**Background**

A toy brand that sells online wants a battery robot that dances to a recorded song, with lit eyes and hands that throw coloured spots on the walls. It is for children of three and up, indoors on floors and tables. Most complaints about such toys are about snapped limbs, either from the parcel or from a child who grabs the toy as it moves.

**Goals**

- It steps from foot to foot, swings both arms and turns its head, at 78 full steps a minute, the tempo of the chosen song.
- Volume is 100,000 a year. It sells at about 30 US dollars, so it may cost no more than 7 dollars, packed, at the factory gate.
- It plays for two hours on one set of cells.
- Switched off at any point of the dance, it stands on a surface that slopes 8 degrees.

**Constraints**

- Size: at most 210 mm high, 200 mm wide and 90 mm deep, to fit the brand's carton.
- Mass: at most 430 g with cells.
- Supply: 4.5 V from replaceable alkaline cells of a common size. The cells are reached only with a tool, and the cover's fastener stays on the cover.
- Toy tests to EN 71-1 and ASTM F963: a pull of 70 N on any limb, on the head and on anything that sticks out of it, and a twist of 0.45 N·m on neck, arms and feet.
- A child may lean on the standing toy's head with 200 N.
- A limb that is held while the toy dances, or forced by hand, must not break or burn out the drive.
- The maker is a toy moulder with a hand assembly line. Its moulds take one side core at most, and it has no equipment for welding plastics.

**Design reasoning**

**What the dance asks for**

The brief wants three movements at one tempo and 7 dollars for everything. Separate motors for legs, arms and head would let each move freely, but each brings its own gears, driver and leads. One motor costs least, and since all movements share one beat, cranks on one train can time them.

The loads that size the pieces are the 70 N pull, the 0.45 N·m twist and the 200 N on the head. The dance itself is light. The toy without its legs weighs about 320 g, so one leg lifts at most 3.1 N.

**Which way the axes run**

Cranks on a shaft across the body would swing the legs fore and aft. Cranks on fore-and-aft axes swing them sideways, and the toy rocks from boot to boot. I take the second. The bearings of gears and cranks are then holes along the pull of the mould, which suits a maker with one side core, and the parts of the drive drop on from the front or the back.

It also packs well in 90 mm. From the back come the door, the cells (14.3 mm), the motor (25 mm) and the gears, with the chest in front. The gear case ends 23.4 mm ahead of the shoulder axis, and the door's face lies 34.8 mm behind it.

AA or AAA cells? The toy draws about 0.5 A. At that draw an AA gives roughly 1.5 Ah, or three hours, and an AAA little more than one. Three AA cells weigh 69 g and stand side by side in a bay 44.8 mm wide.

**From motor to boots**

A size 130 motor drives an 8-tooth pinion on 24 teeth, then three stages of 10 on 30: 81 to 1. At 6,300 rpm the output turns at 78 rpm. With 0.7 mN·m at the motor and 65 % efficiency it gives 0.7 × 81 × 0.65 = 37 mN·m. Lifting takes 3.1 N × 4 mm = 12 mN·m. With arms, head and friction I estimate 22, still to be tested.

The winding must suit tired cells. One for 6 V would make 78 a minute at 37 mN·m on fresh cells, stall at 105 and run free at 78 / (1 − 37/105) = 120. Spent cells, with the stall down to an estimated 75 mN·m, would cut that to 86, and the dance to 86 × (1 − 22/75) = 61. So the motor is wound for 4.5 V and 14,000 rpm. It runs free at 14,000/81 = 173, or 173 × 75/105 = 123 on spent cells, and there it dances at 123 × (1 − 22/75) = 87 even if its stall is no higher than 75. The controller feeds it in pulses, reads its speed from the voltage it generates between them, and holds it to 78; each toy is trimmed to the tempo on the line. The motor takes about 0.37 A in the dance, so its own fuse on the main board holds 0.5 A.

A centre gear turns two crank gears the same way, their pins half a turn apart at 4 mm radius. Each leg link hangs on its pin and slides on a fixed post 33 mm lower. It moves 8 mm up and down and swings 13.7° in all. At full stroke the ankles are 69 mm apart and differ by 7.4 mm in height, so the body leans atan(7.4/69) = 6° each way. Swing and lean come a quarter turn apart and together ask 18° of the ankle; it has 20°, so the soles stay flat.

If a child holds a boot, the stalled motor would give about 150 mN·m on fresh cells, or 38 N at the crank pin. A sprung dog clutch in the output gear slips at 40 to 60 mN·m, which is 10 to 15 N. The controller also reads the motor current and stops after a second over 0.55 A.

The clutch doesn't help when someone leans on the head. Both legs then push up on opposed cranks, and the torques meet in the centre gear. Each crank carries 100 N × 4 mm, or 40 N at the 10 mm pitch radius. Teeth of module 1, 4 mm wide, see 40 / (1 × 4 × 0.32) = 31 MPa. At module 0.5 and the same diameter it would be about 51 MPa, too near the yield of damp nylon. So the crank gears are coarse and the reduction stays fine.

**Arms and head from the same pins**

Each crank pin also lifts an arm rod by 4 mm either way. The rod's fork moves a lever 15.4 mm long, so the arm swings asin(4/15.4) = 15° each way. A 24 g arm with its mass at most 50 mm out needs 12 mN·m, or 0.8 N at the fork.

With a rigid arm and the crank at dead centre, a twist of 0.45 N·m would put 450/15.4 = 29 N on the lever's 3 mm pin. The arm halves therefore squeeze an O-ring on the lever's stem by 0.3 mm. It carries the arm and slips at an estimated 40 to 65 mN·m, until a peg stops at 21°. A pull on the arm goes to a 13 mm flange behind a 10.2 mm hole: 70 N on 51 mm² is 1.4 MPa.

A pin on the centre gear rocks a link whose ball turns the neck by 10°. The head turns about a vertical axis and meets only friction, an estimated 5 mN·m, or 0.5 N at the ball. A rib stops a forced head at 12°.

**Shells, gears and lights**

At this volume almost everything is injection moulded. The shells are ABS, 1.6 to 2 mm thick, split into halves that close on arms, neck and ears, so those need no fastening of their own. Without welding I use screws: 44 of 2.3 mm diameter, cutting their own thread in moulded bosses. Only belt and chest panel are cemented.

The first, middle and centre gears, the arm rods and the neck link are acetal. The motor pinion, clutch gear, crank gears and shoulder levers are nylon, so the motor mesh, the clutch dogs and the crank teeth each run acetal on nylon. All bearings are plain. The cell contacts are stamped brass, and the output shaft is cold-headed with a collar that holds the clutch spring.

The hands are clear polycarbonate, because they are what hits the floor. Each has 43 facets, 31 of them with a small lens behind. A 9.5 mm radius focuses at 9.5/0.585 = 16 mm, where the red, green and blue LEDs sit. The eye lens is polystyrene, sheltered behind the head's rim round the visor.

Motor, speaker, switch, O-rings, pins, screws, plugs and resettable fuse are bought.

**Leads through moving joints**

The torso is full, so the main board goes in the head with speaker, switch and eyes. Eight leads pass the neck's 11.6 mm bore and are tied on its axis, where 10° only twists them. The hand leads run through the hollow shoulder levers. Plugs of four different pitches keep battery, motor, speaker and lamps from being swapped. One fuse sits on the plus contact, ahead of every lead.

**Building it on its back**

Legs, arms and gearbox are built first. The torso back lies in a nest with its contacts fitted. The gearbox goes in and takes two screws, then come the arms and the open back of the head. The leads are plugged in and tied, the face closes the head and the chest closes the torso. Cells and door come last. The user opens only the door. A repairer can unscrew head, torso and boots, but on an arm the shoulder ring hides one screw and must first be forced back over its barbs.

**Check against the brief**

- Size: met, at 190 mm high (192 mm as it leans), 179 mm wide and 78 mm deep with an arm fully forward, against 210, 200 and 90.
- Mass: not yet shown. The estimate, 390 g with cells, is only 40 g under the limit; to be weighed.
- Tempo: met by estimate. The motor can make 87 a minute on spent cells, and the controller holds it to 78; whether it still does so on cells two hours old is to be tested.
- Supply and cover: met, with 4.5 V and a captive screw in the door.
- Two hours' play: about three expected; to be tested.
- 8° slope: to be tested. With the centre of mass an estimated 95 mm up, the slope shifts it 13.4 mm; the cells put it some 4.5 mm back, and the flat tread reaches 21.5 mm behind the ankle.
- 70 N pull: to be tested. In a pull along the leg the crank pin sees 70 N × 5.2 mm / 18 mm³ = 20 MPa; a sideways pull at the sole, 64 mm below the guide post, puts 70 × 64/33 = 136 N on it, or 39 MPa. That is too near the yield of damp nylon, so the pin must become thicker before this test.
- 0.45 N·m twist: to be tested. The neck is the doubtful one: with the head fully turned its crank is at dead centre, the clutch can't yield, and the ball and a 3 mm pin take the force.
- 200 N on the head: not shown. With an even share the teeth see 31 MPa and the crank pins 100 × 5.2/18 = 29 MPa, but a leaning toy loads one leg more. That share has to be worked out; the rest of the path is to be tested.
- Held or forced limbs: the O-rings answer this for the arms; the clutch and current limit answer it for legs and head, but only away from dead centre. The force on pins and links there has still to be calculated; to be tested.
- Cost: not costed. One motor, plain bearings and moulded bosses serve it; 44 screws work against it. Parts, assembly and packing must be priced against the 7 dollars before release.
- Moulds: nothing is welded. Boot halves, shoulder levers and ear caps take one side core each; the moulder must confirm that no piece needs two.
- Parcel: open until the packed toy is drop-tested.
- Spots on the walls: their brightness is to be tested.

Two more weaknesses stay open. The gap between boot and hip closes to an estimated 2.5 mm each turn; the clutch limits the squeeze to 15 N at mid-stroke, but not near dead centre, so this needs a finger test. Before release the boots' tops must come down, and their upper screws, pegs and ankle stops with them, until the gap stays at 13 mm or more all through the turn, too wide to catch a child's finger. Until then the toy misses the toy tests here. How far the tops must fall, and where screws, pegs and stops then fit round an ankle pin 22 mm above the sole, has still to be worked out; the model lacks this change. And one motor direction always carries the toy to the same side, so the controller reverses every four turns and it wanders an estimated 75 mm out and back; the brand must be asked whether that will do on a table.



design.py (build123d, millimetres) builds the pieces and their assembly, and ends with product, the parts list, where each made piece names the folder of its shop programs. Its other words: bodies: what moves as one, the first standing still; joins: how the copies of a body hold; joints: a tree, each at 0 in the pose drawn; holds_by: the pair that keeps a setting, or hand, or load; stops: copies that meet at the end of a range; loops: pins that close a linkage; couples: gears, screws, belts and cables; cables: drawn only; order: each copy with the way it comes from, and how far; show: about six seconds of the product at work; along: threaded on before the wire is fixed; yearly: how many are made in a year; spec: the ratings, loads, sizes and flows of such a product; drives: what moves each axis; tools: tool points with their payload. Part 1 of 3:

FILE: design.py
import math
from bisect import bisect
from collections import namedtuple
from functools import cache
from itertools import accumulate

from build123d import *


# Dancing toy robot. One motor turns two cranks, half a turn apart; they step the legs sideways and swing the arms and the head.
# Pieces lie as in their moulds: x to the robot's left, y up, z to its front. FRONT stands them upright.
FRONT = Rot(90, 0, 0)
WALL = 1.8
DRAFT = 0.7
PLAY = 0.2  # of moulded running fits, on the diameter
CORNER_R, ROOT_R = 0.7, 0.5  # inside corners between walls; at the roots of ribs and bosses
SHUT_OFF = 3  # the lean of a window's edges, along which the halves of the mould shut on each other
VESTIGE = 0.6  # room for what is left of a gate

# Screws and their bosses
SCREW_D, PILOT_D, CLEAR_D, BOSS_D = 2.3, 1.9, 2.5, 4.6
BOSS_DRAFT, PIN_DRAFT, LEAD_IN = 0.8, 0.55, 0.3
WELL_D, WELL_WALL, WELL_FLOOR, NOSE = 5.0, 1.3, 1.6, 1.0  # the boss's nose stands in a socket of the well
FLANGE_D, FLANGE_T, FLANGE_SCREW_L = 8, 0.6, 6
SOCKET_D, SOCKET_DEPTH, RIB_T = 8, 2.5, 1.2  # a post of the gearbox stands in a socket of the shell

# Leads and their ways
POWER_WIRE, LAMP_WIRE, PINCH = 1.2, 0.7, 0.1  # AWG 26 and 30; a clip's slot is narrower than its wires, and grips them
CLIP_L, CLIP_DEPTH = 4, 2.6
FLOOR_CLIPS, FLOOR_CLIP_Z = (80, 95, 109), -13.6  # the minus lead, up the bay's floor
NECK_CLIP_H, NECK_CLIP_Z = 121.5, -6  # both battery leads, beside the neck link
FENCE, FENCE_T, FENCE_Z = [(29.1, 108.5), (29.1, 122.4), (26.7, 124.8), (16.5, 124.8)], 1.2, 3  # a wall between a hand's leads and the arm rod
FENCE_CLIP = (21, 126.8)
LID_CLIP_X, LID_CLIPS, LID_CLIP_Z, LEAD_NOTCH = 16.9, (78.5, 90), 21.6, (13.4, 61.5)  # a motor lead, through the chassis and up the gear case
HARNESS_D, HARNESS_TIE_H = 3.5, 132  # the eight leads are tied on the neck's axis

# Torso. Rows: height, half width, depth, fullness
TORSO_FRONT = [(44, 40, 26, 2.5), (81, 38.5, 26.5, 2.5), (88, 36, 27.5, 2.7),
               (95, 38, 29.5, 3.3), (103, 40, 30.5, 3.7), (112, 40.5, 30.5, 3.7), (120, 40.5, 26.5, 3.7), (126, 41, 20.5, 3.7), (132, 41, 13.5, 3.7), (137, 41, 6, 3.7)]
BACK_DEPTHS = [30, 31, 31, 31, 31, 30, 27, 22, 14.5, 6]
CROTCH = 29, 1.85, 2.7  # the round end: depth, fullness across and in depth
NECK = [(116, 27, 18.5, 2), (126, 25.5, 17.5, 2), (133, 23.5, 16.5, 2), (138, 23.5, 16.5, 2)]
NECKLINE, NECKLINE_FLOOR = [(23, 125.8, 3), (33.5, 137), (33.5, 142)], 9
FLANK, NECK_TOP = 39.6, 133.2
TORSO_TRIM = [(46, 30), (46, 86), (FLANK, 90), (FLANK, 135.5, 3), (33, 135.5, 4), (26, NECK_TOP, 4)]
# Armour in relief: how far it stands out, and its outline on the left side
CHEST_PLATE = 1.4, [(0.4, 104.8), (8, 103), (17.2, 102.7), (15.8, 92.2), (45, 92.2), (45, 139), (33, 139), (30, 131, 10), (21, 122.5, 30), (10, 115.5, 30), (0.4, 112)]
BLADE_PLATE = 1.4, [(29, 92.2), (45, 92.2), (45, 139), (33, 139), (29, 129, 10)]
COLLAR_PLATE = 0.8, [(3, 111), (23, 122), (20, 125.3, 1.5)]
HIP_PLATES = 1.0, [[(45, 81), (30, 80, 20), (17, 81.3, 12), (9.3, 76.5), (9.3, 68.3), (45, 77)], [(45, 76.3), (9.3, 67.6), (9.3, 55), (33, 62.5, 20), (45, 71)]]
SHIELD = [(1.7, [(3.5, 41), (14.3, 55, 14), (16, 70, 1), (9, 73)]), (2.7, [(2.5, 42), (10, 54, 12), (11.2, 71, 1), (8, 72.6)])]
SHIELD_CORE_FOOT, RIVET_AT, RIVET_D, RIVET_RISE = 45, (3.6, 47), 2.6, 3.2  # the core stops short of the back shell's rim; two mock rivets
PAD_RISE, RIB_RISE = 2.2, 2.8
VENT_PAD = [(22.3, 94.5, 1.5), (31, 92.6, 1.5), (36.3, 102.5, 1.5), (30.2, 108.5, 1)]
VENT_BARS = [((30, 105.7), (34.5, 102)), ((28.2, 102.5), (33.3, 98.8))]
VENT_FINS, VENT_FIN, VENT_STEP = 5, ((23.8, 95.1), (26.2, 99.6)), (1.7, -0.4)
STRIPES = [((27.6, 118), (32.6, 126)), ((32.6, 114.8), (36.5, 120.8))]
# Belt and chest panel
TRIM_GAP, BELT_RISE, PANEL_RISE, BUCKLE_RISE = 0.05, 1.3, 2.2, 2.9
BELT = [(6, 77), (7, 80.5, 4), (22, 83.5), (42, 87), (42, 91.9), (15.5, 91.9), (14, 89.8), (6, 88.6)]
BELT_END = 4
BUCKLE_H, BUCKLE_D, BUCKLE_STEP, STUD_H, STUD_D = 73.8, 16.6, 75, 82.6, 7.4
BELT_PEGS = [(0, BUCKLE_H), (22, 87.7), (-22, 87.7)]
PANEL = [(6, 88.9), (14, 90.1, 1), (15.4, 92), (16.9, 102.5, 1), (8, 102.7, 12), (0, 104.7)]
PANEL_PEGS = [(13.8, 99.5), (-13.8, 99.5)]
SLOTS, SLOT_PITCH, SLOT_W, SLOT_H, CHEST_WINDOW = 5, 4.4, 2.6, (93.4, 97.4), 10.8
PEG_D, PEG_L = 2.4, 2.5
TORSO_SCREWS = [(33, 128.3), (-33, 128.3), (34, 77), (-34, 77), (0, 51)]
TORSO_PILOT_L, HIP_WELL_LAND = 20.5, 13.5  # the longest pin that stays straight in the mould; the depth from which the hips' wells lie open to the side
LEG_WINDOW, LEG_WINDOW_FLARE = [(19.5, 62), (22.5, 44), (39.5, 44), (34.2, 62)], 0.3  # it is wider at the parting

# Battery bay for three AA cells (IEC LR6)
CELL_D, CELL_L, CELL_PITCH = 14.3, 50.3, 14.8
BAY_X, BAY_LOW, BAY_HIGH, BAY_FLOOR, BAY_WALL = 22.4, 67, 123.5, -18.5, 1.5
CELL_Z = BAY_FLOOR - CELL_D / 2 - 0.05
DOOR_SEAT, DOOR_T, DOOR_TOP, DOOR_SCREW = -33.2, 1.6, 125, (0, 64)
HUMP, HUMP_DRAFT = [(25, 57, 7), (25, 129.5, 3)], 1
TAB_X, TAB_W, TAB_L, TAB_T = CELL_PITCH / 2, 5, 2, 1.2
KEEPER_D, KEEPER_T = 4.5, 0.5  # the washer that keeps the screw in the door
CONTACT_T, CONTACT_W, CONTACT_TAG = 0.5, 11, (3.2, 6.4, 4)  # tag: width, flat length to solder to, flat length on a bridge
TAG_BEND, TAG_R, TAG_HOLE, TAG_HOLE_AT = 1.2, 0.5, 1, (0, -4.7)  # the tag is bent over behind the floor
CELL_SPRING_D, CELL_SPRING_WIRE, EYELET_H = 5, 0.5, 1  # a contact's eyelet carries the spring, or meets the cell's button
EYELET_BORE = CELL_SPRING_D - 2 * CELL_SPRING_WIRE - CONTACT_T
GROOVE_H, GROOVE_GAP, GROOVE_LIP = 9, 0.8, 1  # the contacts slide into grooves
CELL_SPRING_L = BAY_HIGH - BAY_LOW - 2 * CONTACT_T - EYELET_H - CELL_L
FUSE_D, FUSE_T, FUSE_PITCH, FUSE_WIRE, FUSE_LEG, FUSE_Z = 6.9, 3, 5.1, 0.5, 11, -14.3

# Head, about the middle of the visor. Rows: depth, half width, bottom, top, fullness above and below
HEAD_H, EAR_Y = 158.5, -1.2
FACE_ROWS = [(0, 36.3, -26.5, 30.8, 2.25, 2.7), (6, 36, -26.2, 30.1, 2.25, 2.7), (11, 35.5, -25.5, 28.3, 2.3, 2.7), (16, 34.6, -24.2, 24.8, 2.4, 2.7),
             (19, 33.6, -23, 22.2, 2.45, 2.6), (22, 32, -21.3, 19.3, 2.5, 2.5)]
SKULL_ROWS, SKULL_DOME = [FACE_ROWS[0], (27, 36.1, -26.3, 30.6, 2.25, 2.7)], (24, 2, 2)
CHEEK, CHIN = 34.4, -25
CHIN_PAD = (15, 3)  # the wall is thicker round the neck: half width, thickness
VISOR_W, VISOR_H, VISOR_Z, VISOR_R, RIM, RIM_Z, BROW_TILT = 62, 41, 24.3, 200, 2.3, 26.2, 4
FACE_Z, FACE_T = 17, 1.5  # the wall behind the visor
VISOR_TAB = [(4, 12.5, 1), (5.3, 22)]
VISOR_GATE_POCKET = (3.6, 2.2)  # width, height
VISOR_SCREWS = [(0, 15), (0, -15)]
EYE_X, EYE_W, EYE_H, EYE_Z = 12.8, 13.8, 20.6, 23.6
EYE_LINES, FLUTE_R, FLUTE_DEPTH = 10, 1.5, 0.15
LIGHT_BOX_T, EYE_BOARD_Z, EYE_BOARD, EYE_BOARD_SCREWS = 1.3, 8, (36, 17), [(0, 4.5), (0, -4.5)]
CROWN_W, CROWN_D, CROWN_TOP, CROWN_R, CROWN_FOOT, CROWN_TAB = 28, 22.4, 31.4, (55, 24), 24.4, (17.5, 6, 1.3)
EAR_D, EAR_T, CAP_D, CAP_RISE, CAP_STEM, CAP_FLANGE = 27.6, 3.8, 22, 4.6, 18, 20.2
ANTENNA = [(8, 8.5, 1.8, 2.5), (14, 7, 1.8, 2.5), (22, 4.5, 1.7, 2.2), (32.8, 1.9, 1.4, 2)]
ANTENNA_KEY, ANTENNA_KEY_D, ANTENNA_FOOT = 11.8, 2.6, [(10, 8), (8.4, 14.6, 1)]
HEAD_SCREWS = [(24, 15), (-24, 15), (25, -14), (-25, -14)]
SPIGOT_D, SPIGOT_BORE, COLLAR_D, COLLAR_T = 15, 11.6, 24, 3.8
NECK_STOP_W, NECK_NOTCH_W = 3, 8  # a rib in the torso stops a forced head at 12 degrees
NOTCH_MOUTH = 1.2  # leads the neck link's ball in
COLLAR_TOP = NECK_TOP - WALL - 0.3
SPEAKER_Y, SPEAKER_Z, SPEAKER_D, SPEAKER_RIM_T, SPEAKER_EAR = 7.5, -17, 28, 1.1, 17.6
SOUND_HOLE, SOUND_PITCH = 2.2, 3.4
BOARD_T, SMALL_BOARD_T = 1.6, 1.0
MAIN_BOARD, MAIN_BOARD_Y, MAIN_BOARD_Z, MAIN_BOARD_SCREW = (40, 27), -4.5, -11.4, (16, -9.5)  # the screws from its middle
SWITCH_Y, SWITCH_BODY, SWITCH_LEVER, SWITCH_TRAVEL, SWITCH_PITCH, SWITCH_HOLE = -12, (12.7, 6.9, 8), (4, 3, 4), 4, 4.7, 1.6
KNOB, KNOB_GAP, KNOB_EARS = (6.4, 5.4, 7.1), 0.3, (16.4, 3, 1)  # its ears lie inside the head, so it cannot come off

# Arms, about the shoulder axis at the torso's flank
SHOULDER_X, SHOULDER_H, ARM_FORWARD, ARM_WALL = 39.9, 114.5, 30, 1.6
PAULDRON_R, PAULDRON_X, PAULDRON_TILT, PAULDRON_CROWN, ARMPIT_CROWN = 20.6, 19, 19, 46, 220
RING_SEAT_R, RING_R, RING_X, RING_TILT, RING_W, RING_TAPER = 19.75, 22.1, 7.8, 13, 5, 3.5
RING_PLAY, PIP_R, BARB_H, BARB_L, BARB_W, BARBS = 0.3, 5, 1.05, 2.6, 4, (-7, 7)  # the ring flexes over four pips and snaps behind two barbs
UPPER_ARM_AT, UPPER_ARM_SLOPE = (9, -4.5), 34
UPPER_ARM = [(7.8, 0), (7.8, 12.5), (9.3, 13, 0.6), (9.3, 15.5, 0.6), (8.6, 16), (8.6, 20)]  # radius, length
CUFF_AT, FOREARM_SPLAY = (31.8, -41.5), 10
FOREARM = [(14, 0), (17.6, 0.2, 1.2), (18.6, 2.2, 2), (17.6, 4.2, 1.2), (16.5, 4.6), (16.3, 6.5), (15.6, 6.8), (14.4, 18), (13.9, 18.2)], [(12.7, 23), (10.3, 28), (6.5, 31.7), (2, 33)]
FOREARM_ROOM = ([(15, -1), (15, 1.25), (16.5, 1.4), (16.5, 2.8), (14.4, 3), (13.9, 7), (11.8, 7.5), (11.8, 8.7), (13.2, 8.8), (13.2, 10.1), (11.8, 10.2), (11.8, 11.4), (13.4, 11.9)],
                [(12.5, 17), (11.1, 22.6), (9, 27.1), (5.7, 30.3), (2, 31.4)])
BUTTON_UP, BUTTON_D, BUTTON_Z = 16.5, 9, 16
FOREARM_SEAM = (11.6, 26.2, 0.6)  # a groove above the button: radius, length, its own radius
DOME_R, DOME_SINK, DOME_FLANGE, DOME_FLAT, DOME_SEAT = 14.4, 4, (32.6, 1.1), 15.3, 1.55
DOME_GATE_FLAT = 15.8  # keeps the gate clear of the cuff's groove
DOME_FACETS = [(0, 1, 0), (24, 6, 0), (42, 6, 30), (49, 6, 0), (66, 12, 15), (83, 12, 0)]  # angle from the axis, count, first bearing
LENSLET_R, LENSLET_T = 9.5, 2.3  # a lens behind each facet; its focus, 16 mm, lies at the LEDs
HAND_BOARD_D, HAND_BOARD_FLAT, HAND_BOARD_UP = 26, 11.8, 9.95
GRIP_AT, GRIP_T, GRIP_D, TIE_W = 8, 1.2, 1.5, 1.8  # the leads pass a wall in the upper arm; a tie behind it takes their pull
FOREARM_SCREW_UP, PAULDRON_SCREW = 19, (9.5, 12.5)
# The arm's halves squeeze an O-ring on the lever's stem: the arm follows the lever, slips at 40 to 65 mN m, and ends on its peg
HUB_D, HUB_BORE, HUB_COLLAR, STEM_D, STEM_END = 10, 4, (14, 3.9), 9, 9.6  # collar: diameter, back
O_RING, O_RING_SQUEEZE, O_RING_GROOVE, O_RING_WALL = (7, 2), 0.3, 2.4, 1.7  # bore, cord
O_RING_X = HUB_COLLAR[1] + O_RING[1] / 2 + 0.05
HUB_BOX, HUB_BOX_T = [(0.8, 8.7), (7.6, 5.9)], 1.4
ARM_PEG_R, ARM_PEG_D, ARM_PEG_L, ARM_STOP = 14.5, 4.4, 2.6, 21.2
LEVER_X, LEVER_T, LEVER_L, LEVER_PIN = 36, 2.8, 15.4, (3, 8)

# Boots, about the sole under the ankle: x to the toe, y up, z across. Rows: height, heel, toe, half width, fullness
BOOT_X, SPLAY, BOOT_WALL = 42.3, 10, 2
FOOT = [(2, -21, 37, 19.3, 3.8), (26, -21, 37, 19.3, 3.8)]
INSTEP = 17, 2.9, 2.5
SHIN = [(8, -20.2, 21, 16.2, 2.6), (24, -19.8, 20.6, 16.4, 2.6), (34, -18.4, 18.4, 15.8, 2.6), (42, -16, 15.2, 14.3, 2.6), (49, -12.4, 11, 11.6, 2.6)]
BOOT_FLOOR, BOOT_TOP, BOOT_SHOULDER = 3.8, 46.3, 24  # the inner half's top falls at this angle, under the hip
TOE_GROOVE, GROOVE_W, GROOVE_DEPTH = [(44, 13), (19, 13.8, 6.5), (17.5, 32), (44, 32)], 0.7, 0.5
SHIN_RIB, SHIN_RIB_W, LACES = [(12, 21), (24.2, 21), (16.4, 42.5, 1), (10, 42.5)], 3.4, (28.5, 31, 33.5, 36)
# The swelling on the ankle. Rows: across, heel, toe, bottom, top. Its flat end is the roundel.
ANKLE_PAD = [(-0.6, -18.8, 19.5, 5, 33), (8, -18.5, 19, 5.6, 32.6), (14, -17.4, 16.5, 7.8, 31.6), (18, -15.4, 10, 11, 29.6), (20.5, -13, 3.5, 13.6, 27.6), (22, -10.5, 0.5, 15.5, 26)]
ROUNDEL_Z = 21.2
ANKLE_UP, ANKLE_RANGE, ANKLE_PIN_L = 22, (-13, 7), 14  # the soles lie flat all through the dance
BOOT_SCREWS, BOOT_PEGS, SOLE_SCREW = [(-11.5, 35), (-13, 11.5)], [(27, 11), (11, 33)], (7, 15)
SOLE, SOLE_T, SOLE_EDGE, SOLE_RIM = [(39.1, 21.3, 15.5), (-23.1, 21.3, 15.5)], 2.4, 1.6, 1.5
TOE_WAVE = [(0, 10), (5, 10.3), (11, 12), (16, 9.8), (20, 8), (23, 7.5)]
SIDE_WAVE = [(-28, 12.8), (-14, 12.8), (-5, 11), (3, 11.8), (12, 9.3), (24, 9), (34, 7.5)]
BOOT_LIFT = (SOLE[0][1] - SOLE_EDGE) * math.sin(math.radians(SPLAY)) + SOLE_EDGE * (1 - math.cos(math.radians(SPLAY)))

# Drive
MODULE, SLACK, PINION_SHIFT = 0.5, 0.1, 0.35
MOTOR_TEETH, FIRST_TEETH, SMALL_TEETH, LARGE_TEETH = 8, 24, 10, 30
CRANK_MODULE, CRANK_TEETH, CRANK_BACKLASH = 1, 20, 0.05  # coarse teeth, for a push on the standing toy passes them and not the clutch
TIP_GAIN = {MOTOR_TEETH: -0.05, SMALL_TEETH: -0.05, FIRST_TEETH: 0.07, LARGE_TEETH: 0.1, CRANK_TEETH: 0}  # long tips on the wheels make up for the slack
RATIO = FIRST_TEETH / MOTOR_TEETH * (LARGE_TEETH / SMALL_TEETH) ** 3
MOTOR_AT, OUTPUT_AT, THROW = (0, 69), (0, 97), 4
MOTOR_D, MOTOR_FLATS, MOTOR_L, MOTOR_Z, MOTOR_BOSS, MOTOR_TAG_X = 20.1, 15.1, 25, 13.5, 6.1, 6.6  # size 130
PIN_D, BORE_D, SEAT_D, KNURL_BORE, HUB_OD = 2, 2.12, 1.97, 1.92, 3.8  # a pin; holes to turn on it, to seat it, to grip its knurl
WHEEL_T, STAGE, FIRST_WHEEL_Z = 2.2, 3, 19
CASE_BACK, CHASSIS_T, CASE_SPLIT, CASE_FRONT, CASE_WALL = 4.2, 1.8, 15, 23.4, 1.4
CASE_FLOOR = CASE_BACK + CHASSIS_T
CASE = [(8, 63.5, 4), (15.6, 76, 5), (15.6, 101, 5), (8, 107.6, 5)]
CASE_SCREWS = [(18.3, 84), (-18.3, 84), (0, 110.4)]
CHASSIS = [(3, 55.4, 3), (8, 58.3, 3), (30, 59.5, 4), (30, 70, 4), (26.4, 90, 8), (26.4, 101, 3), (25, 104, 3), (25, 119.5, 4), (7, 120.5, 3), (3.5, 123.9, 3)]
CHASSIS_RIBS, CHASSIS_RIB_Z = [((26, 64), (22.6, 93)), ((26, 64), (15, 76)), ((20.1, 101), (20.1, 114))], 10
CHASSIS_SCREWS, CHASSIS_BOSS_D, GUSSET_L, GUSSET_Z = [(10.5, 115), (-10.5, 115)], 5.2, 6, 2
CHASSIS_PILOT_L, CHASSIS_CORE = 12, (2.6, 9.2)  # the boss is cored from the bay as well: width, depth
STRAP_Y, STRAP_T = 10.7, 1.6
GEAR_PINS, PIN_FOOT = (10, 16), (MOTOR_Z + 0.05, 6.4)
CRANK_T, CRANK_WEB, CRANK_RIM_D, CRANK_PIN_D = 4, 2.4, 14.4, 5.6
CRANK_BEARING, CRANK_HUB_D, CRANK_ROOT_D, CRANK_STEP = 10.5, 6.2, 7.6, 7.5  # the hub is thicker at its root
CRANK_ROOM_D = CRANK_MODULE * (CRANK_TEETH + 2) + 0.5  # the rods' posts are relieved for the tips of the teeth
CRANK_GATE, CRANK_DIMPLE = (2.3, 0), 1.8  # the gate is sunk in the hub's end, clear of the screw's head
JOURNAL_D, DOGS, DOG_H, DOG_LEAN = 10, 6, 0.6, 55
SHAFT_Z, SHAFT_COLLAR = (1.4, 23.2), (4.2, 20.9, 21.7)
CLUTCH_SPRING = (3.9, 0.5, 15.9)  # outside, wire, seat
GUIDE_AT = (26, 64)
LEG_BACK, LEG_T, LEG_DEPTH, LEG_W, LEG_INSET = -5.6, 3, 8, 8.8, 3
THIGH_BACK = -7.8  # inside the torso the link is thicker
# The thigh is wider round the guide slot, and has a rim on each face. Corners: outward, and up the slot from the guide post
THIGH = [(-4, -9.8), (3, -9.8), (5.8, -5.5, 3), (5.8, 7, 3), (LEG_W / 2, 11, 3), (LEG_W / 2, 34), (-LEG_W / 2, 34), (-6.8, -4.6, 3)]
FRONT_RIM, BACK_RIM, BACK_RIM_H = (-12, 10.2), (3.5, 27), 3  # from and to, up the slot: one stops short of the arm rod, the other of the hip's wall
RIM_GAP = 0.4  # round the guide post's shoulder and its socket
ROD_BACK, ROD_T, ROD_GUIDE = -2.3, 2, (82, 111.3)  # a post below the crank and one above
FORK_X, FORK_T, FORK_W, FORK_END, FORK_MOUTH = 25.6, 2.4, 6.8, 19, (1, 2.4)  # mouth: how much wider a side, how deep
ROCKER_H, ROCKER_Z, ROCKER_T, BALL_D, NECK_PIN_D = 119.4, -9.7, 3, 3.8, 3
BALL_H = COLLAR_TOP - COLLAR_T / 2


def polar(at, length, angle):
    return at[0] + length * math.cos(math.radians(angle)), at[1] + length * math.sin(math.radians(angle))


def bearing(a, b):
    return math.degrees(math.atan2(b[1] - a[1], b[0] - a[0]))


def centres(teeth, other, module=MODULE):
    return module * (teeth + other) / 2 + SLACK


STAGE_GAP, CRANK_X = centres(SMALL_TEETH, LARGE_TEETH), centres(CRANK_TEETH, CRANK_TEETH, CRANK_MODULE)
FIRST_AT = polar(MOTOR_AT, centres(MOTOR_TEETH, FIRST_TEETH), 110)
SECOND_AT = polar(FIRST_AT, STAGE_GAP, 40)
THIRD_AT = polar(SECOND_AT, STAGE_GAP, bearing(SECOND_AT, OUTPUT_AT) + math.degrees(math.acos(math.dist(SECOND_AT, OUTPUT_AT) / 2 / STAGE_GAP)))
GEAR_AXES = [FIRST_AT, SECOND_AT, THIRD_AT]
WHEEL_Z = [FIRST_WHEEL_Z - STAGE * k for k in range(4)]
CRANK_AT, CRANK_PIN_AT = (CRANK_X, OUTPUT_AT[1]), (CRANK_X - THROW, OUTPUT_AT[1])
CRANKS, GUIDES = ([(s * x, y) for s in (1, -1)] for x, y in (CRANK_AT, GUIDE_AT))
LEG_SWING = round(bearing(GUIDE_AT, CRANK_PIN_AT) - bearing(GUIDE_AT, (CRANK_X + THROW, CRANK_AT[1])), 1)
ANKLE_AT = polar((BOOT_X, BOOT_LIFT), ANKLE_UP, 90 + SPLAY)
SHANK_AT = (ANKLE_AT[0] - LEG_INSET, ANKLE_AT[1])
FOREARM_SCREW = polar(CUFF_AT, FOREARM_SCREW_UP, 90 + FOREARM_SPLAY)
ARM_SCREWS = [FOREARM_SCREW, PAULDRON_SCREW]


# Drafted shapes

def lean(length, draft):
    return abs(length) * math.tan(math.radians(draft))


def flipped(points):
    return [(-p[0], *p[1:]) for p in points]


def both(points):
    """An outline that is the same left and right, from its left side."""
    return points + flipped([p for p in points[::-1] if p[0]])


def oblong(x0, x1, y0, y1, r=0):
    return [(x0, y0, r), (x1, y0, r), (x1, y1, r), (x0, y1, r)]


def outline(points, inset=0.0, z=0.0):
    """The wire round the corners (x, y) or (x, y, radius), moved inward by inset."""
    if sum(a[0] * b[1] - a[1] * b[0] for a, b in zip(points, points[1:] + points[:1])) < 0:
        points = points[::-1]
    corners = []
    for before, here, after in zip(points[-1:] + points[:-1], points, points[1:] + points[:1]):
        a, b = (Vector(q[0] - p[0], q[1] - p[1]).normalized() for p, q in ((before, here), (here, after)))
        turn = math.atan2(a.cross(b).Z, a.dot(b))
        inward = Vector(0, 0, 1).cross(a + b).normalized()
        tip = Vector(here[0], here[1], z) + inward * (inset / math.cos(turn / 2))
        r = max(here[2] - math.copysign(1, turn) * inset, 0.1) if here[2:] and here[2] else 0
        run = r * abs(math.tan(turn / 2))
        corners.append((tip - a * run, tip + inward * math.copysign(r / math.cos(turn / 2) - r, turn), tip + b * run))
    edges = []
    for (start, middle, end), following in zip(corners, corners[1:] + corners[:1]):
        if (end - start).length > 1e-6:
            edges.append(Edge.make_three_point_arc(start, middle, end))
        edges.append(Edge.make_line(end, following[0]))
    return Wire(edges)


def slab(points, z0, z1, draft=DRAFT, inset=0.0):
    """The outline drawn from z0 to z1, narrowing by the draft."""
    if not draft:
        return Solid.extrude(Face(outline(points, inset, z0)), (0, 0, z1 - z0))
    return Solid.make_loft([outline(points, inset, z0), outline(points, inset + lean(z1 - z0, draft), z1)], ruled=True)


def post(at, d, z0, z1, draft=0.0):
    """A round post or hole, d across at z0, narrowing by the draft."""
    base = Plane((*at, z0), x_dir=(0.6, 0.8, 0), z_dir=(0, 0, z1 - z0))
    if not draft:
        return Solid.make_cylinder(d / 2, abs(z1 - z0), base)
    return Solid.make_cone(d / 2, d / 2 - lean(z1 - z0, draft), abs(z1 - z0), base)


def bar(a, b, width, z0, z1, draft=0.0):
    """A rib or slot with round ends about a and b."""
    way, ends = bearing(a, b), []
    for z, r in ((z0, width / 2), (z1, width / 2 - lean(z1 - z0, draft))):
        p, q = ([(*polar(c, r, way + k), z) for k in angles] for c, angles in ((b, (-90, 0, 90)), (a, (90, 180, 270))))
        ends.append(Wire([Edge.make_three_point_arc(*p), Edge.make_line(p[2], q[0]), Edge.make_three_point_arc(*q), Edge.make_line(q[2], p[0])]))
    return Solid.make_loft(ends, ruled=True) if draft else Solid.extrude(Face(ends[0]), (0, 0, z1 - z0))


def oval(at, low, high):
    """A cone between two ellipses (width, height, z)."""
    return Solid.make_loft([Pos(*at, z) * Wire.make_ellipse(w / 2, h / 2) for w, h, z in (low, high)], ruled=True)


def turned(profile, at=(0, 0, 0), way=(0, 0, 1), inset=0.0, curve=()):
    """The solid that a profile of (radius, length, corner radius) sweeps round an axis. curve: points through which it then flows on."""
    seam = Vector((0, 0, -1) if not way[2] else (-0.6, 0.8, 0))
    side = Plane(at, x_dir=seam, z_dir=seam.cross(Vector(way)))
    last = (curve or profile)[-1]
    edges = outline([(-inset, profile[0][1]), *profile, *curve[-1:], (-inset, last[1])], inset).edges()
    if curve:
        chord = (Vector(profile[-1][:2]) + Vector(last)) / 2
        edges = [Edge.make_spline([Vector(p) for p in (profile[-1][:2], *curve)]) if (e.center() - chord).length < 1e-4 else e for e in edges]
    return Solid.revolve(side * Face(Wire(edges)), 360, Axis(at, way))


def ball(at, r, poles=(0, 0, 1), seam=(-1, 0, 0)):
    return Solid.make_sphere(r, Plane(at, x_dir=seam, z_dir=poles))


def above(z, size=400):
    return Solid.make_box(size, size, size, Plane((-size / 2, -size / 2, z)))


def below(z, size=400):
    return above(z - size, size)


def common(a, *others):
    """The solids that a shares with the others."""
    shared = a.intersect(Compound(list(others)) if len(others) > 1 else others[0])
    return list(shared.solids())


def one(shape):
    solid, = shape.solids()
    return solid


def edges_at(shape, z):
    """The edges that lie in the level z."""
    return ShapeList(edge for edge in shape.edges() if all(abs((edge @ t).Z - z) < 1e-4 for t in (0, 0.4, 1)))


def seams(shape, first, second):
    """The edges of a half shell, above its parting plane, along which the skins of two solids meet."""
    skins = [solid.shell() for solid in (first, second)]
    return ShapeList(edge for edge in shape.edges() if edge.center().Z > 1 and all(skin.distance_to(edge @ t) < 0.002 for skin in skins for t in (0.3, 0.7)))


def rounded_end(solid, z, r=CORNER_R):
    """A room with its corners rounded at the level z."""
    return solid.fillet(r, edges_at(solid, z))


def rounded_root(room, wall, r=ROOT_R):
    """The room that a wall or boss leaves, with a fillet where it meets the skin."""
    rest = one(room - wall)
    return rest.fillet(r, seams(rest, wall, room))


def footed(wall, z, r=CORNER_R):
    """A wall, rib or post that stands on the level z, with a fillet round its foot."""
    ground = slab(oblong(-200, 200, -200, 200), z, z - math.copysign(0.2, wall.center().Z - z), 0)
    stand = one(ground + wall)
    rounded = stand.fillet(r, edges_at(stand, z).filter_by(lambda edge: edge.length < 200))
    return one(rounded - ground)


# Flowing skins

def section(x, y0, y1, z0, z1, n, mid, slope, half_only):
    """The outline across X at x: y0 to y1 wide at height mid, z0 to z1 high. n, above and below: 2 an ellipse, 4 nearly square."""
    y, half, edges = (y0 + y1) / 2, (y1 - y0) / 2, []
    for high, power in list(zip((z1 - mid, z0 - mid), n))[:2 - half_only]:
        drop = min(slope * abs(high), 0.6 * half)
        turns = [k * math.pi / 400 for k in range(401)]
        rise = [abs(math.sin(t)) ** (2 / power) if 0 < k < 400 else 0 for k, t in enumerate(turns)]
        fine = [(y + (half - drop * r) * math.copysign(abs(math.cos(t)) ** (2 / power), math.cos(t)), mid + high * r) for t, r in zip(turns, rise)]
        run = [0, *accumulate(math.dist(a, b) for a, b in zip(fine, fine[1:]))]
        spots = [(bisect(run, s := run[-1] * k / 12) - 1, s) for k in range(1, 12)]
        inner = [[p + (q - p) * (s - run[i]) / (run[i + 1] - run[i]) for p, q in zip(fine[i], fine[i + 1])] for i, s in spots]
        ways = [Vector(0, -drop, way * high).normalized() * (run[-1] / 12) for way in (1, -1)]
        edges.append(Edge.make_spline([Vector(x, *p) for p in (fine[0], *inner, fine[-1])], ways, parameters=list(range(13)), scale=False))
    return Wire(edges + [Edge.make_line((x, y0, mid), (x, y1, mid))] * half_only)


def domed(row, depth, full):
    """Rows that close an end over depth. full, across and in height: 2 an ellipse, 3 fuller."""
    x, y0, y1, z0, z1, above_n, below_n, mid = row
    y, out = (y0 + y1) / 2, []
    for f in (0.12, 0.2, 0.3, 0.4, 0.5, 0.6, 0.7, 0.8, 0.87, 0.93, 0.97, 0.99, 1):
        rise = math.sqrt(1 - f * f)
        fy, fz = ((1 - rise ** n) ** (1 / n) for n in full)
        out.append((x + depth * (1 - rise), y + (y0 - y) * fy, y + (y1 - y) * fy, mid + (z0 - mid) * fz, mid + (z1 - mid) * fz, above_n, below_n, mid))
    return out


def even(rows, count):
    """Rows at even steps, on curves that pass through the given ones and never overshoot them."""
    steps = [math.hypot(b[0] - a[0], max(abs(v - u) for u, v in zip(a[1:5], b[1:5]))) for a, b in zip(rows, rows[1:])]
    rates = [[(v - u) / h for u, v in zip(a, b)] for a, b, h in zip(rows, rows[1:], steps)]
    slopes = [rates[0], *([2 * p * q / (p + q) if p * q > 0 else 0 for p, q in zip(a, b)] for a, b in zip(rates, rates[1:])), rates[-1]]
    out = []
    for i in range(count):
        s, k = i * sum(steps) / (count - 1), 0
        while k < len(steps) - 1 and s > steps[k]:
            s, k = s - steps[k], k + 1
        t, h = s / steps[k], steps[k]
        out.append([(1 + 2 * t) * (1 - t) ** 2 * a + t * (1 - t) ** 2 * h * p + t * t * (3 - 2 * t) * b + t * t * (t - 1) * h * q
                    for a, b, p, q in zip(rows[k], rows[k + 1], slopes[k], slopes[k + 1])])
    return out


def body(rows, at, wall, start, end, count, half_only, draft):
    """A smooth solid along X through rows (x, y0, y1, z0, z1, n above, n below, mid), wall inside the skin. start, end: depth and fullness of a round end."""
    pairs = [(rows[max(k - 1, 0)], rows[min(k + 1, len(rows) - 1)]) for k in range(len(rows))]
    rows = [(r[0], *(r[i] + wall * math.hypot(1, (b[i] - a[i]) / (b[0] - a[0])) * (1 if i % 2 else -1) for i in range(1, 5)), *r[5:]) for r, (a, b) in zip(rows, pairs)]
    if start:
        rows = domed((rows[0][0] + wall, *rows[0][1:]), start[0] - wall, start[1:]) + rows[1:]
    if end:
        rows = rows[:-1] + domed((rows[-1][0] - wall, *rows[-1][1:]), wall - end[0], end[1:])[::-1]
    rows = even(rows, count)
    pairs = [(rows[max(k - 1, 0)], rows[min(k + 1, len(rows) - 1)]) for k in range(len(rows))]
    steep = [min(math.hypot(1, max(abs(b[1] - a[1]), abs(b[2] - a[2])) / (b[0] - a[0])), 4) for a, b in pairs]
    return Solid.make_loft([at * section(*r[:5], r[5:7], r[7], lean(s, draft), half_only) for r, s in zip(rows, steep)])


def hull(rows, wall=0.0, start=None, end=None, count=12):
    """Half a body, lofted upward through rows (y, x0, x1, depth, fullness). It starts a little behind the parting plane."""
    rows = [(y, -x1, -x0, -depth, depth, n, n, -0.6) for y, x0, x1, depth, n in rows]
    return body(rows, Plane((0, 0, 0), x_dir=(0, 1, 0), z_dir=(0, 0, 1)), wall, start, end, count, True, 1.5)


def centred(rows):
    return [(y, -half, half, depth, n) for y, half, depth, n in rows]


def stud(at, d, z0, z1, draft=0.0):
    """A post with a lead-in at its end."""
    length = abs(z1 - z0)
    r = d / 2 - lean(length - LEAD_IN, draft)
    return turned([(d / 2, 0), (r, length - LEAD_IN), (r - LEAD_IN, length)], (*at, z0), (0, 0, z1 - z0))


def mouthed(at, d, z0, z1, draft=0.0):
    """A hole with a lead-in at its mouth."""
    length = abs(z1 - z0)
    return turned([(d / 2 + LEAD_IN * 0.8, 0), (d / 2, LEAD_IN), (d / 2 - lean(length - LEAD_IN, draft), length)], (*at, z0), (0, 0, z1 - z0))


def pilot(at, z0, z1):
    """The hole in which a tapping screw cuts its thread."""
    return mouthed(at, PILOT_D, z0, z1, PIN_DRAFT)


def boss(at, end, depth=40):
    """A screw boss that rises from its end into the shell above."""
    return post(at, BOSS_D, end, end + 45, -BOSS_DRAFT) - pilot(at, end, end + depth)


def socket(at, end):
    """A tube that rises from its end into the shell above, and takes a post of the gearbox."""
    return post(at, SOCKET_D, end, end + 45, -BOSS_DRAFT) - mouthed(at, BOSS_D, end, end + 40, PIN_DRAFT)


def wire_slot(at, turn, wires, top, way):
    """The slot of a clip, with a flared mouth, for wires so wide. They run at the bearing turn; the slot opens at top, toward way."""
    notch = oblong(-1.5, 1.5, (PINCH - wires) / 2, (wires - PINCH) / 2)
    return [Pos(*at) * Rot(0, 0, turn) * slab(notch, top - way * depth, top + way * 0.1, -draft) for depth, draft in ((CLIP_DEPTH, PIN_DRAFT), (0.6, 25))]


def nose(at):
    return stud(at, BOSS_D - 0.05, 0, -NOSE, BOSS_DRAFT) - mouthed(at, PILOT_D + 0.1, -NOSE, 1)


def well(at, wall=WELL_WALL):
    """The tube round a sunk screw, from the parting plane into the shell above."""
    return post(at, WELL_D + 2 * wall, 0, 45, -DRAFT)


def well_bores(at):
    return [post(at, WELL_D, NOSE + WELL_FLOOR, 45, -DRAFT), post(at, CLEAR_D, -1, 5), mouthed(at, BOSS_D + PLAY, 0, NOSE, 1)]


# Torso. Both shells are built toward +z; the back is then mirrored.

@cache
def trunk(front, wall=0.0):
    rows = TORSO_FRONT if front else [(y, half, depth, n) for (y, half, _, n), depth in zip(TORSO_FRONT, BACK_DEPTHS)]
    return hull(centred(rows), wall, start=CROTCH, count=24)


def relief(front, rise, shapes):
    return [solid for shape in shapes for solid in common(shape, trunk(front, -rise))]


def neck(wall=0.0):
    return hull(centred(NECK), wall, count=6)


def neckline(wall=0.0):
    return slab(both(NECKLINE), NECKLINE_FLOOR - wall, 35, -1, -wall)


def torso_limit(wall=0.0):
    return slab(both(TORSO_TRIM), -0.4 if wall else 0, 40, inset=wall)


def armour(front, hips=True):
    """The plates that stand out: rise, outline, draft."""
    sided = [(*(CHEST_PLATE if front else BLADE_PLATE), 0.55), *[(HIP_PLATES[0], points, 0.55) for points in HIP_PLATES[1] if hips]]
    if front:
        sided += [(PAD_RISE, pad, DRAFT) for pad in (VENT_PAD, [*STRIPES[0], *STRIPES[1][::-1]])]
    return [(rise, side, draft) for rise, points, draft in sided for side in (points, flipped(points))] + [(COLLAR_PLATE[0], both(COLLAR_PLATE[1]), DRAFT)] * front


def armour_plates(front, wall=0.0):
    """With wall: the hollows behind them, which keep the shell even. At the back the screw wells stand in the low hip plates, which stay solid."""
    foot = -1 if wall else -0.3
    solids = [solid for rise, points, draft in armour(front, front or not wall) for solid in relief(front, rise - wall, [slab(points, foot, 38, draft, wall)])]
    if front:
        spared = [post((0, BUCKLE_H), BUCKLE_D + 0.6 + 2 * wall, 15, 40, -DRAFT * bool(wall))] + [slab(oblong(-20, 20, 30, SHIELD_CORE_FOOT), -2, 40, -DRAFT, WALL - wall)] * bool(wall)
        solids += [solid for rise, points in SHIELD for solid in relief(True, rise - wall, [slab(both(points), foot, 38, inset=wall).cut(*spared)])]
    return solids


@cache
def torso_room(front, wall=WALL):
    with BuildPart() as room:
        add(trunk(front, wall))
        for hollow in armour_plates(front, wall):
            add(hollow)
        if front:
            add(neckline(wall), mode=Mode.SUBTRACT)
        add(neck(wall))
        if not front:  # inside the hump, above and below the bay
            add(rounded_end(slab(oblong(-BAY_X + 1, BAY_X - 1, HUMP[0][1] + wall, HUMP[1][1] - wall, 3), -DOOR_SEAT - wall, 10, -DRAFT), -DOOR_SEAT - wall))
        add(torso_limit(wall), mode=Mode.INTERSECT)
    return one(room.part)


def peg_window(s):
    """Behind the shoulder. Its end and the back shell's rim stop the arm's peg."""
    low, end = polar((0, 0), ARM_PEG_R, ARM_FORWARD + ARM_STOP)
    notch = slab(oblong(s * (LEVER_X - 1), s * 46, SHOULDER_H - 20, SHOULDER_H - low + ARM_PEG_D / 2 + PLAY + lean(end, SHUT_OFF)), -0.2, end + ARM_PEG_D / 2 + 0.02, SHUT_OFF)
    return common(notch, turned([(ARM_PEG_R + ARM_PEG_D / 2 + 0.4, x) for x in (30, 50)], (0, SHOULDER_H, 0), (s, 0, 0)))[0]


def torso_openings(front):
    """The neck and shoulder bearings and the windows for the legs and the arms' pegs: all lie open to the parting plane."""
    depth = LEG_BACK + LEG_DEPTH + 0.5 if front else 0.5 - THIGH_BACK
    r, mouth, low = SPIGOT_D / 2 + PLAY / 2, ROOT_R, NECK_TOP - WALL - 0.1  # the neck's bore is chamfered for the fillets of the spigot
    return [turned([(r + mouth, low - 2), (r + mouth, low - 0.1), (r, low + mouth - 0.1), (r, NECK_TOP - mouth + 0.1), (r + mouth, NECK_TOP + 0.1), (r + mouth, NECK_TOP + 6)], way=(0, 1, 0)),
            *[turned([(HUB_D / 2 + PLAY / 2, LEVER_X - 1), (HUB_D / 2 + PLAY / 2, 46)], (0, SHOULDER_H, 0), (s, 0, 0)) for s in (1, -1)],
            *[slab(side, -0.2, depth, SHUT_OFF, -LEG_WINDOW_FLARE) for side in (LEG_WINDOW, flipped(LEG_WINDOW))], *[peg_window(s) for s in (1, -1) if front]]


def shoulder_bearings():
    return [slab(oblong(s * (LEVER_X + 0.15), s * (FLANK + 2), SHOULDER_H - 7, SHOULDER_H + 7), -1, 30, -0.5) for s in (1, -1)]


def make_torso_front():
    def ribs(lines, width):
        return [bar(*ends, width, 12, 38) for line in lines for ends in (line, flipped(line))]

    fins = [[(x + k * VENT_STEP[0], y + k * VENT_STEP[1]) for x, y in VENT_FIN] for k in range(VENT_FINS)]
    room = torso_room(True)
    room = room.fillet(ROOT_R, seams(room, neckline(WALL), trunk(True, WALL)).sort_by(SortBy.LENGTH)[-1:])
    room = room.fillet(CORNER_R, seams(room, neck(WALL), torso_limit(WALL)))
    for at in GUIDES:
        room = rounded_root(room, socket(at, CHASSIS_RIB_Z + 0.25))
    with BuildPart() as shell:
        add(trunk(True) - neckline())
        add(neck())
        fillet(seams(shell, neckline(), neck()).sort_by(SortBy.LENGTH)[-1], CORNER_R)
        for plate in armour_plates(True):
            add(plate)
        add(relief(True, RIB_RISE, ribs(VENT_BARS, 2) + ribs(fins, 0.9) + ribs(STRIPES, 1.8)))
        add(relief(True, RIVET_RISE, [post(at, RIVET_D, 8, 38, DRAFT) for at in (RIVET_AT, *flipped([RIVET_AT]))]))
        add(torso_limit(), mode=Mode.INTERSECT)
        inside = [boss(at, -NOSE, TORSO_PILOT_L) for at in TORSO_SCREWS]
        inside += [post(FIRST_AT, 3, PIN_FOOT[0] + GEAR_PINS[0] + 0.2, 30, -DRAFT),  # shuts the first gear's pin in
                   slab(oblong(-NECK_STOP_W / 2, NECK_STOP_W / 2, COLLAR_TOP - COLLAR_T + 0.3, NECK_TOP + 1), SPIGOT_D / 2 + 1, 20, -DRAFT)]
        add(room.cut(*inside, *shoulder_bearings()), mode=Mode.SUBTRACT)
        add([nose(at) for at in TORSO_SCREWS])
        add(torso_openings(True), mode=Mode.SUBTRACT)
        add(slab(oblong(-CHEST_WINDOW, CHEST_WINDOW, SLOT_H[0] - SLOT_W, SLOT_H[1] + SLOT_W, 1.5), 24, 36, 0), mode=Mode.SUBTRACT)  # behind the panel's slots
        add([post(at, PEG_D + 0.1, 20, 36) for at in BELT_PEGS + PANEL_PEGS], mode=Mode.SUBTRACT)
    return shell.part


def bay(grow=0.0):
    """The room for the cells; with grow, the box round it."""
    return slab(oblong(-BAY_X, BAY_X, BAY_LOW, BAY_HIGH), -BAY_FLOOR - grow, -DOOR_SEAT + (-0.9 if grow else 4), -0.5, -grow)


CONTACTS = [(-CELL_PITCH, BAY_HIGH, False), (CELL_PITCH / 2, BAY_HIGH, True), (-CELL_PITCH / 2, BAY_LOW, True), (CELL_PITCH, BAY_LOW, False)]  # x, wall, bridging


def tab_pockets(z0=10):
    return [slab(oblong(x - TAB_W / 2 - 0.2, x + TAB_W / 2 + 0.2, DOOR_TOP - 0.1, DOOR_TOP + TAB_L + 0.3), -DOOR_SEAT + 0.1, z0, -0.5) for x in (TAB_X, -TAB_X)]


def hip_notches(grow=0.0):
    """They take the feather edge off the wells that leave the shell at a slant."""
    return [bar(at, (math.copysign(50, at[0]), at[1]), WELL_D + 0.6 + 2 * grow, HIP_WELL_LAND - grow, 45, -DRAFT) for at in TORSO_SCREWS[2:4]]


def fence(s):
    """The wall that keeps a hand's leads from the arm rod, with the rib of their clip."""
    line, (x, y) = [(s * x, y) for x, y in FENCE], FENCE_CLIP
    return [bar(a, b, FENCE_T, -FENCE_Z, 45, -0.5) for a, b in [*zip(line, line[1:]), ((s * x, line[-1][1]), (s * x, y + CLIP_L / 2))]]


def chassis_boss(at):
    """On the bay's floor, braced three ways. The upper rib is the clip of a battery lead."""
    (x, y), floor, inward = at, -BAY_FLOOR - BAY_WALL, -math.copysign(1, at[0])
    root = floor + 0.3
    brace = [outline(oblong(x, x + inward * reach, y - half, y + half), z=z) for reach, half, z in ((GUSSET_L - 1, RIB_T / 2 + 0.2, root), (CHASSIS_BOSS_D / 2 - 0.5, RIB_T / 2, -GUSSET_Z))]
    with BuildPart() as stand:
        add([footed(post(at, CHASSIS_BOSS_D, -CASE_BACK, floor, -PIN_DRAFT), floor, ROOT_R), Solid.make_loft(brace, ruled=True)])
        add([bar(at, (x, y - GUSSET_L), RIB_T, -GUSSET_Z, root, -0.5), bar(at, (x, NECK_CLIP_H + CLIP_L / 2), RIB_T, -NECK_CLIP_Z, root, -0.5)])
        add([pilot(at, -CASE_BACK, CHASSIS_PILOT_L - CASE_BACK), *wire_slot((x, NECK_CLIP_H), 0, POWER_WIRE, -NECK_CLIP_Z, -1)], mode=Mode.SUBTRACT)
    return stand.part


def contact_grooves(wall):
    """Lips on an end wall of the bay, behind which the edges of its two contacts slide."""
    floor, inward = -BAY_FLOOR, 1 if wall == BAY_LOW else -1
    spans = sorted((x - contact_half(bridging), x + contact_half(bridging)) for x, y, bridging in CONTACTS if y == wall)
    lips = [(-BAY_X - 0.5, spans[0][0] + GROOVE_LIP), (spans[0][1] - GROOVE_LIP, spans[1][0] + GROOVE_LIP), (spans[1][1] - GROOVE_LIP, BAY_X + 0.5)]
    slots = [slab(oblong(x0 - PLAY, x1 + PLAY, wall - inward, wall + inward * GROOVE_GAP), floor - 0.5, floor + GROOVE_H + 1, -0.5) for x0, x1 in spans]
    return [slab(oblong(x0, x1, wall - inward * 0.5, wall + inward * (GROOVE_GAP + 1.1)), floor - 0.3, floor + GROOVE_H, 0.5).cut(*slots) for x0, x1 in lips]

def make_torso_back():
    floor, seat = -BAY_FLOOR, -DOOR_SEAT
    sockets, fences = [socket(at, 0.2 - THIGH_BACK) for at in GUIDES], [rib for s in (1, -1) for rib in fence(s)]
    room = rounded_root(torso_room(False), one(bay(BAY_WALL).fuse(*fences)))
    for at in TORSO_SCREWS[:4]:
        room = rounded_root(room, well(at))
    hump, cells = slab(both(HUMP), seat + DOOR_T, 10, -HUMP_DRAFT), bay()
    cells = cells.fillet(CORNER_R, edges_at(cells, floor).filter_by(Axis.Y))  # the contacts stand in the corners at the ends
    with BuildPart() as shell:
        add([trunk(False), hump])
        fillet(seams(shell, trunk(False), hump), CORNER_R)
        add(neck())
        for plate in armour_plates(False):
            add(plate.cut(*hip_notches(1.2)))
        add(slab(oblong(-30, 30, 50, DOOR_TOP), seat, seat + 5, 0), mode=Mode.SUBTRACT)
        add(torso_limit(), mode=Mode.INTERSECT)
        inside = [well(TORSO_SCREWS[4]), post(DOOR_SCREW, BOSS_D - 0.4, seat - 9, seat, -BOSS_DRAFT)]
        add(room.cut(*inside, *sockets, *shoulder_bearings()), mode=Mode.SUBTRACT)
        add([opening.cut(*sockets) for opening in torso_openings(False)] + [bore for at in TORSO_SCREWS for bore in well_bores(at)], mode=Mode.SUBTRACT)
        add(hip_notches(), mode=Mode.SUBTRACT)
        add([cells - slab(oblong(-30, 30, DOOR_TOP, 140), seat, 50, 0), pilot(DOOR_SCREW, seat - KEEPER_T - PLAY, seat - 7.5), post(DOOR_SCREW, KEEPER_D + 0.4, seat, seat - KEEPER_T - PLAY)], mode=Mode.SUBTRACT)
        add(tab_pockets(seat - 4) + [slab(oblong(x - TAB_W / 2 - 0.2, x + TAB_W / 2 + 0.2, BAY_HIGH - 1, DOOR_TOP), seat - TAB_T - PLAY, seat + 1, 0) for x in (TAB_X, -TAB_X)], mode=Mode.SUBTRACT)
        for x in (CELL_PITCH / 2, -CELL_PITCH / 2):  # ribs between the cells
            add(footed(slab(oblong(x - 0.7, x + 0.7, BAY_LOW + 8, BAY_HIGH - 8, 0.6), floor, floor + 3.5, 3), floor, ROOT_R))
        add(contact_grooves(BAY_LOW) + contact_grooves(BAY_HIGH))
        add([chassis_boss(at) for at in CHASSIS_SCREWS] + [top for rib in fences for top in common(rib, below(0))])
        add([post(at, CHASSIS_CORE[0], floor + 0.1, floor - CHASSIS_CORE[1], 1) for at in CHASSIS_SCREWS], mode=Mode.SUBTRACT)
        add([bar((CELL_PITCH - CLIP_L / 2, y), (CELL_PITCH + CLIP_L / 2, y), RIB_T, -FLOOR_CLIP_Z, floor - 1, -DRAFT) for y in FLOOR_CLIPS])
        add([cut for y in FLOOR_CLIPS for cut in wire_slot((CELL_PITCH, y), 90, POWER_WIRE, -FLOOR_CLIP_Z, -1)], mode=Mode.SUBTRACT)
        add([cut for at in (FENCE_CLIP, *flipped([FENCE_CLIP])) for cut in wire_slot(at, 0, 2 * LAMP_WIRE, -FENCE_Z, -1)], mode=Mode.SUBTRACT)
        for x, y, bridging in CONTACTS:  # slots for the contacts' tags
            inward, half = 1 if y == BAY_LOW else -1, (CONTACT_TAG[0] + PLAY) / 2
            add(slab(oblong(x - half, x + half, y, y + inward * (CONTACT_T + PLAY)), floor - 2, floor + 1e-3, 0), mode=Mode.SUBTRACT)
    return shell.part.mirror(Plane.XY)


def trim_pegs(places):
    """Pegs from the trim's back through the shell."""
    return [one(common(post(at, PEG_D, 15, 40), trunk(True, -0.7))[0] - trunk(True, WALL + 0.5)) for at in places]


def make_belt():
    buckle = post((0, BUCKLE_H), BUCKLE_D, 15, 40)
    with BuildPart() as belt:
        add(relief(True, BELT_RISE, [slab(both(BELT), BELT_END, 38, 0.55) + buckle]))
        add(relief(True, BUCKLE_RISE, [post((0, BUCKLE_H), BUCKLE_D - 0.8, 16, 40) - slab(oblong(-10, 10, BUCKLE_STEP, 90), 10, 45, 0)]))
        add(relief(True, BELT_RISE + 0.6, [post((0, STUD_H), STUD_D, 16, 40) - post((0, STUD_H), STUD_D - 2, 10, 45)]))
        add(ball((0, STUD_H, TORSO_FRONT[1][2] + 0.6), 2, (0, 1, 0), (0, 0, -1)))
        add(trunk(True, -TRIM_GAP), mode=Mode.SUBTRACT)
        add(trim_pegs(BELT_PEGS))
    return belt.part


def make_chest_panel():
    slots = [bar((x, SLOT_H[0]), (x, SLOT_H[1]), SLOT_W, 20, 40) for x in (SLOT_PITCH * (k - (SLOTS - 1) / 2) for k in range(SLOTS))]
    with BuildPart() as panel:
        add(relief(True, PANEL_RISE, [slab(both(PANEL), 24, 38, 1)]))
        add([trunk(True, -TRIM_GAP), *slots], mode=Mode.SUBTRACT)
        add(trim_pegs(PANEL_PEGS))
    return panel.part


def make_battery_door():
    seat, (half, low, r) = DOOR_SEAT, HUMP[0]
    with BuildPart() as door:
        add(slab(both([(half, low, r), (half, DOOR_TOP - 0.15)]), seat, seat - DOOR_T, 1))
        chamfer(door.faces().sort_by(Axis.Z)[0].edges(), 0.4)
        for x in (TAB_X, -TAB_X):
            add(slab(oblong(x - TAB_W / 2, x + TAB_W / 2, DOOR_TOP - 3.5, DOOR_TOP + TAB_L), seat, seat + TAB_T, 0))
        for x in (BAY_X - 0.6, 0.6 - BAY_X):  # guides, inside the bay's walls
            add(bar((x, BAY_LOW + 8), (x, BAY_HIGH - 8), 1.1, seat, seat + 1.5))
        for k in range(4):  # thumb grip
            add(bar((-7, 110 + 2.6 * k), (7, 110 + 2.6 * k), 1.2, seat - DOOR_T, seat - DOOR_T - 0.4))
        add(post(DOOR_SCREW, WELL_D + 2.6, seat - DOOR_T, seat - DOOR_T - 1.9, 8))  # guard round the screw's head
        add([post(DOOR_SCREW, CLEAR_D, seat + 1, seat - 3), post(DOOR_SCREW, WELL_D, seat - DOOR_T, seat - 5)], mode=Mode.SUBTRACT)
    return door.part


def contact_half(bridging):
    return CONTACT_W / 2 + bridging * CELL_PITCH / 2


def contact_outline(bridging):
    """From the bay's floor: the plate above, its solder tag below."""
    half, tag, long = contact_half(bridging), CONTACT_TAG[0], CONTACT_TAG[1 + bridging]
    return both([(tag / 2, -long, 0.6), (tag / 2, 0), (half, 0, 0.6), (half, CELL_D - 1.5, 2)])


def eyelets(bridging):
    """One on the axis of each cell."""
    return [(x, BAY_FLOOR - CELL_Z) for x in ((-CELL_PITCH / 2, CELL_PITCH / 2) if bridging else (0,))]


def flat_contact(bridging):
    with BuildPart() as plate:
        with BuildSketch():
            add(Face(outline(contact_outline(bridging))))
            if not bridging:
                with Locations(TAG_HOLE_AT):
                    Circle(TAG_HOLE / 2, mode=Mode.SUBTRACT)
        extrude(amount=CONTACT_T)
        with Locations(*eyelets(bridging)):  # under a spring its lip is rolled over the first turn, which is not drawn
            Cylinder((EYELET_BORE + CONTACT_T) / 2, CONTACT_T + EYELET_H, align=(Align.CENTER, Align.CENTER, Align.MIN))
            Hole(EYELET_BORE / 2)
    return plate.part


def contact(bridging):
    flat, arc, middle = flat_contact(bridging), (TAG_R + CONTACT_T / 2) * math.pi / 2, CONTACT_T + TAG_R
    bend = Axis((0, -TAG_BEND, middle), (-1, 0, 0))
    tip = flat.split(Plane.XZ.offset(TAG_BEND + arc), Keep.TOP)
    with BuildPart() as plate:
        add(flat.split(Plane.XZ.offset(TAG_BEND), Keep.BOTTOM))
        revolve(plate.faces().sort_by(Axis.Y)[0], bend, 90)
        add((Pos(0, arc, 0) * tip).rotate(bend, 90))
    return plate.part


def make_end_contact():
    return contact(False)


def make_bridge_contact():
    return contact(True)


def coil(d, wire, length):
    """A coil spring at its fitted length, as a tube."""
    with BuildPart() as spring:
        with BuildSketch():
            Circle(d / 2)
            Circle(d / 2 - wire, mode=Mode.SUBTRACT)
        extrude(amount=length)
    return spring.part


def make_cell_spring():
    return coil(CELL_SPRING_D, CELL_SPRING_WIRE, CELL_SPRING_L)


# Head

@cache
def helmet(front, wall=0.0):
    rows = [(z, -half, half, low, top, n_top, n_low, EAR_Y) for z, half, low, top, n_top, n_low in (FACE_ROWS if front else SKULL_ROWS)]
    rows[0] = (-0.6, *rows[0][1:])
    return body(rows, Plane((0, 0, 0), x_dir=(0, 0, 1), z_dir=(0, 1, 0)), wall, None, None if front else SKULL_DOME, 8 if front else 14, False, 0)


def head_limit(wall=0.0, top=40):
    return slab(oblong(-CHEEK, CHEEK, CHIN, 45), -0.4 if wall else 0, top, 0.55, wall)


def spigot(inset=0.0):
    """The hollow neck: it turns in the torso's top, and its collar keeps it there."""
    top, r = COLLAR_TOP - HEAD_H, SPIGOT_D / 2
    return turned([(r, top - COLLAR_T - 0.1), (COLLAR_D / 2, top - COLLAR_T + 0.15), (COLLAR_D / 2, top - 0.25), (r, top, CORNER_R), (r, CHIN + 1)], way=(0, 1, 0), inset=inset)


def stadium(grow, z0, z1, draft):
    reach = (VISOR_W - VISOR_H) / 2
    return bar((-reach, 0), (reach, 0), VISOR_H + 2 * grow, z0, z1, draft)


def eyes(grow, z0, z1, taper=0.0):
    return [oval((x, 0), (EYE_W + 2 * grow, EYE_H + 2 * grow, z0), (EYE_W + 2 * (grow - taper), EYE_H + 2 * (grow - taper), z1)) for x in (EYE_X, -EYE_X)]


def head_openings():
    """For the crown, the ear caps, the antenna's key and the wires: all lie open to the parting plane."""
    return [Rot(-90, 0, 0) * oval((0, 0), (CROWN_W + PLAY, CROWN_D + PLAY, CROWN_FOOT), (CROWN_W + PLAY, CROWN_D + PLAY, 40)),
            *[turned([(CAP_STEM / 2 + PLAY / 2, 30), (CAP_STEM / 2 + PLAY / 2, 42)], (0, EAR_Y, 0), (s, 0, 0)) for s in (1, -1)],
            turned([((ANTENNA_KEY_D + PLAY) / 2, x) for x in (CHEEK - 1.3, 42)], (0, EAR_Y + ANTENNA_KEY, 0), (1, 0, 0)),
            turned([(SPIGOT_BORE / 2, CHIN - 14), (SPIGOT_BORE / 2, CHIN + 4)], way=(0, 1, 0))]


@cache
def head_room(front, wall=WALL):
    return common(helmet(front, wall), head_limit(wall, FACE_Z + (WALL - wall) * FACE_T / WALL if front else 40))[0]


def crown_ledges():
    return [slab(oblong(s * (CROWN_W / 2 + 0.6), s * 26, CROWN_FOOT - 1.4, CROWN_FOOT - 0.1), -1, 20, -0.5) for s in (1, -1)]


def chin_pad():
    return slab(oblong(-CHIN_PAD[0], CHIN_PAD[0], CHIN - 3, CHIN + CHIN_PAD[1]), -1, 30, -DRAFT)
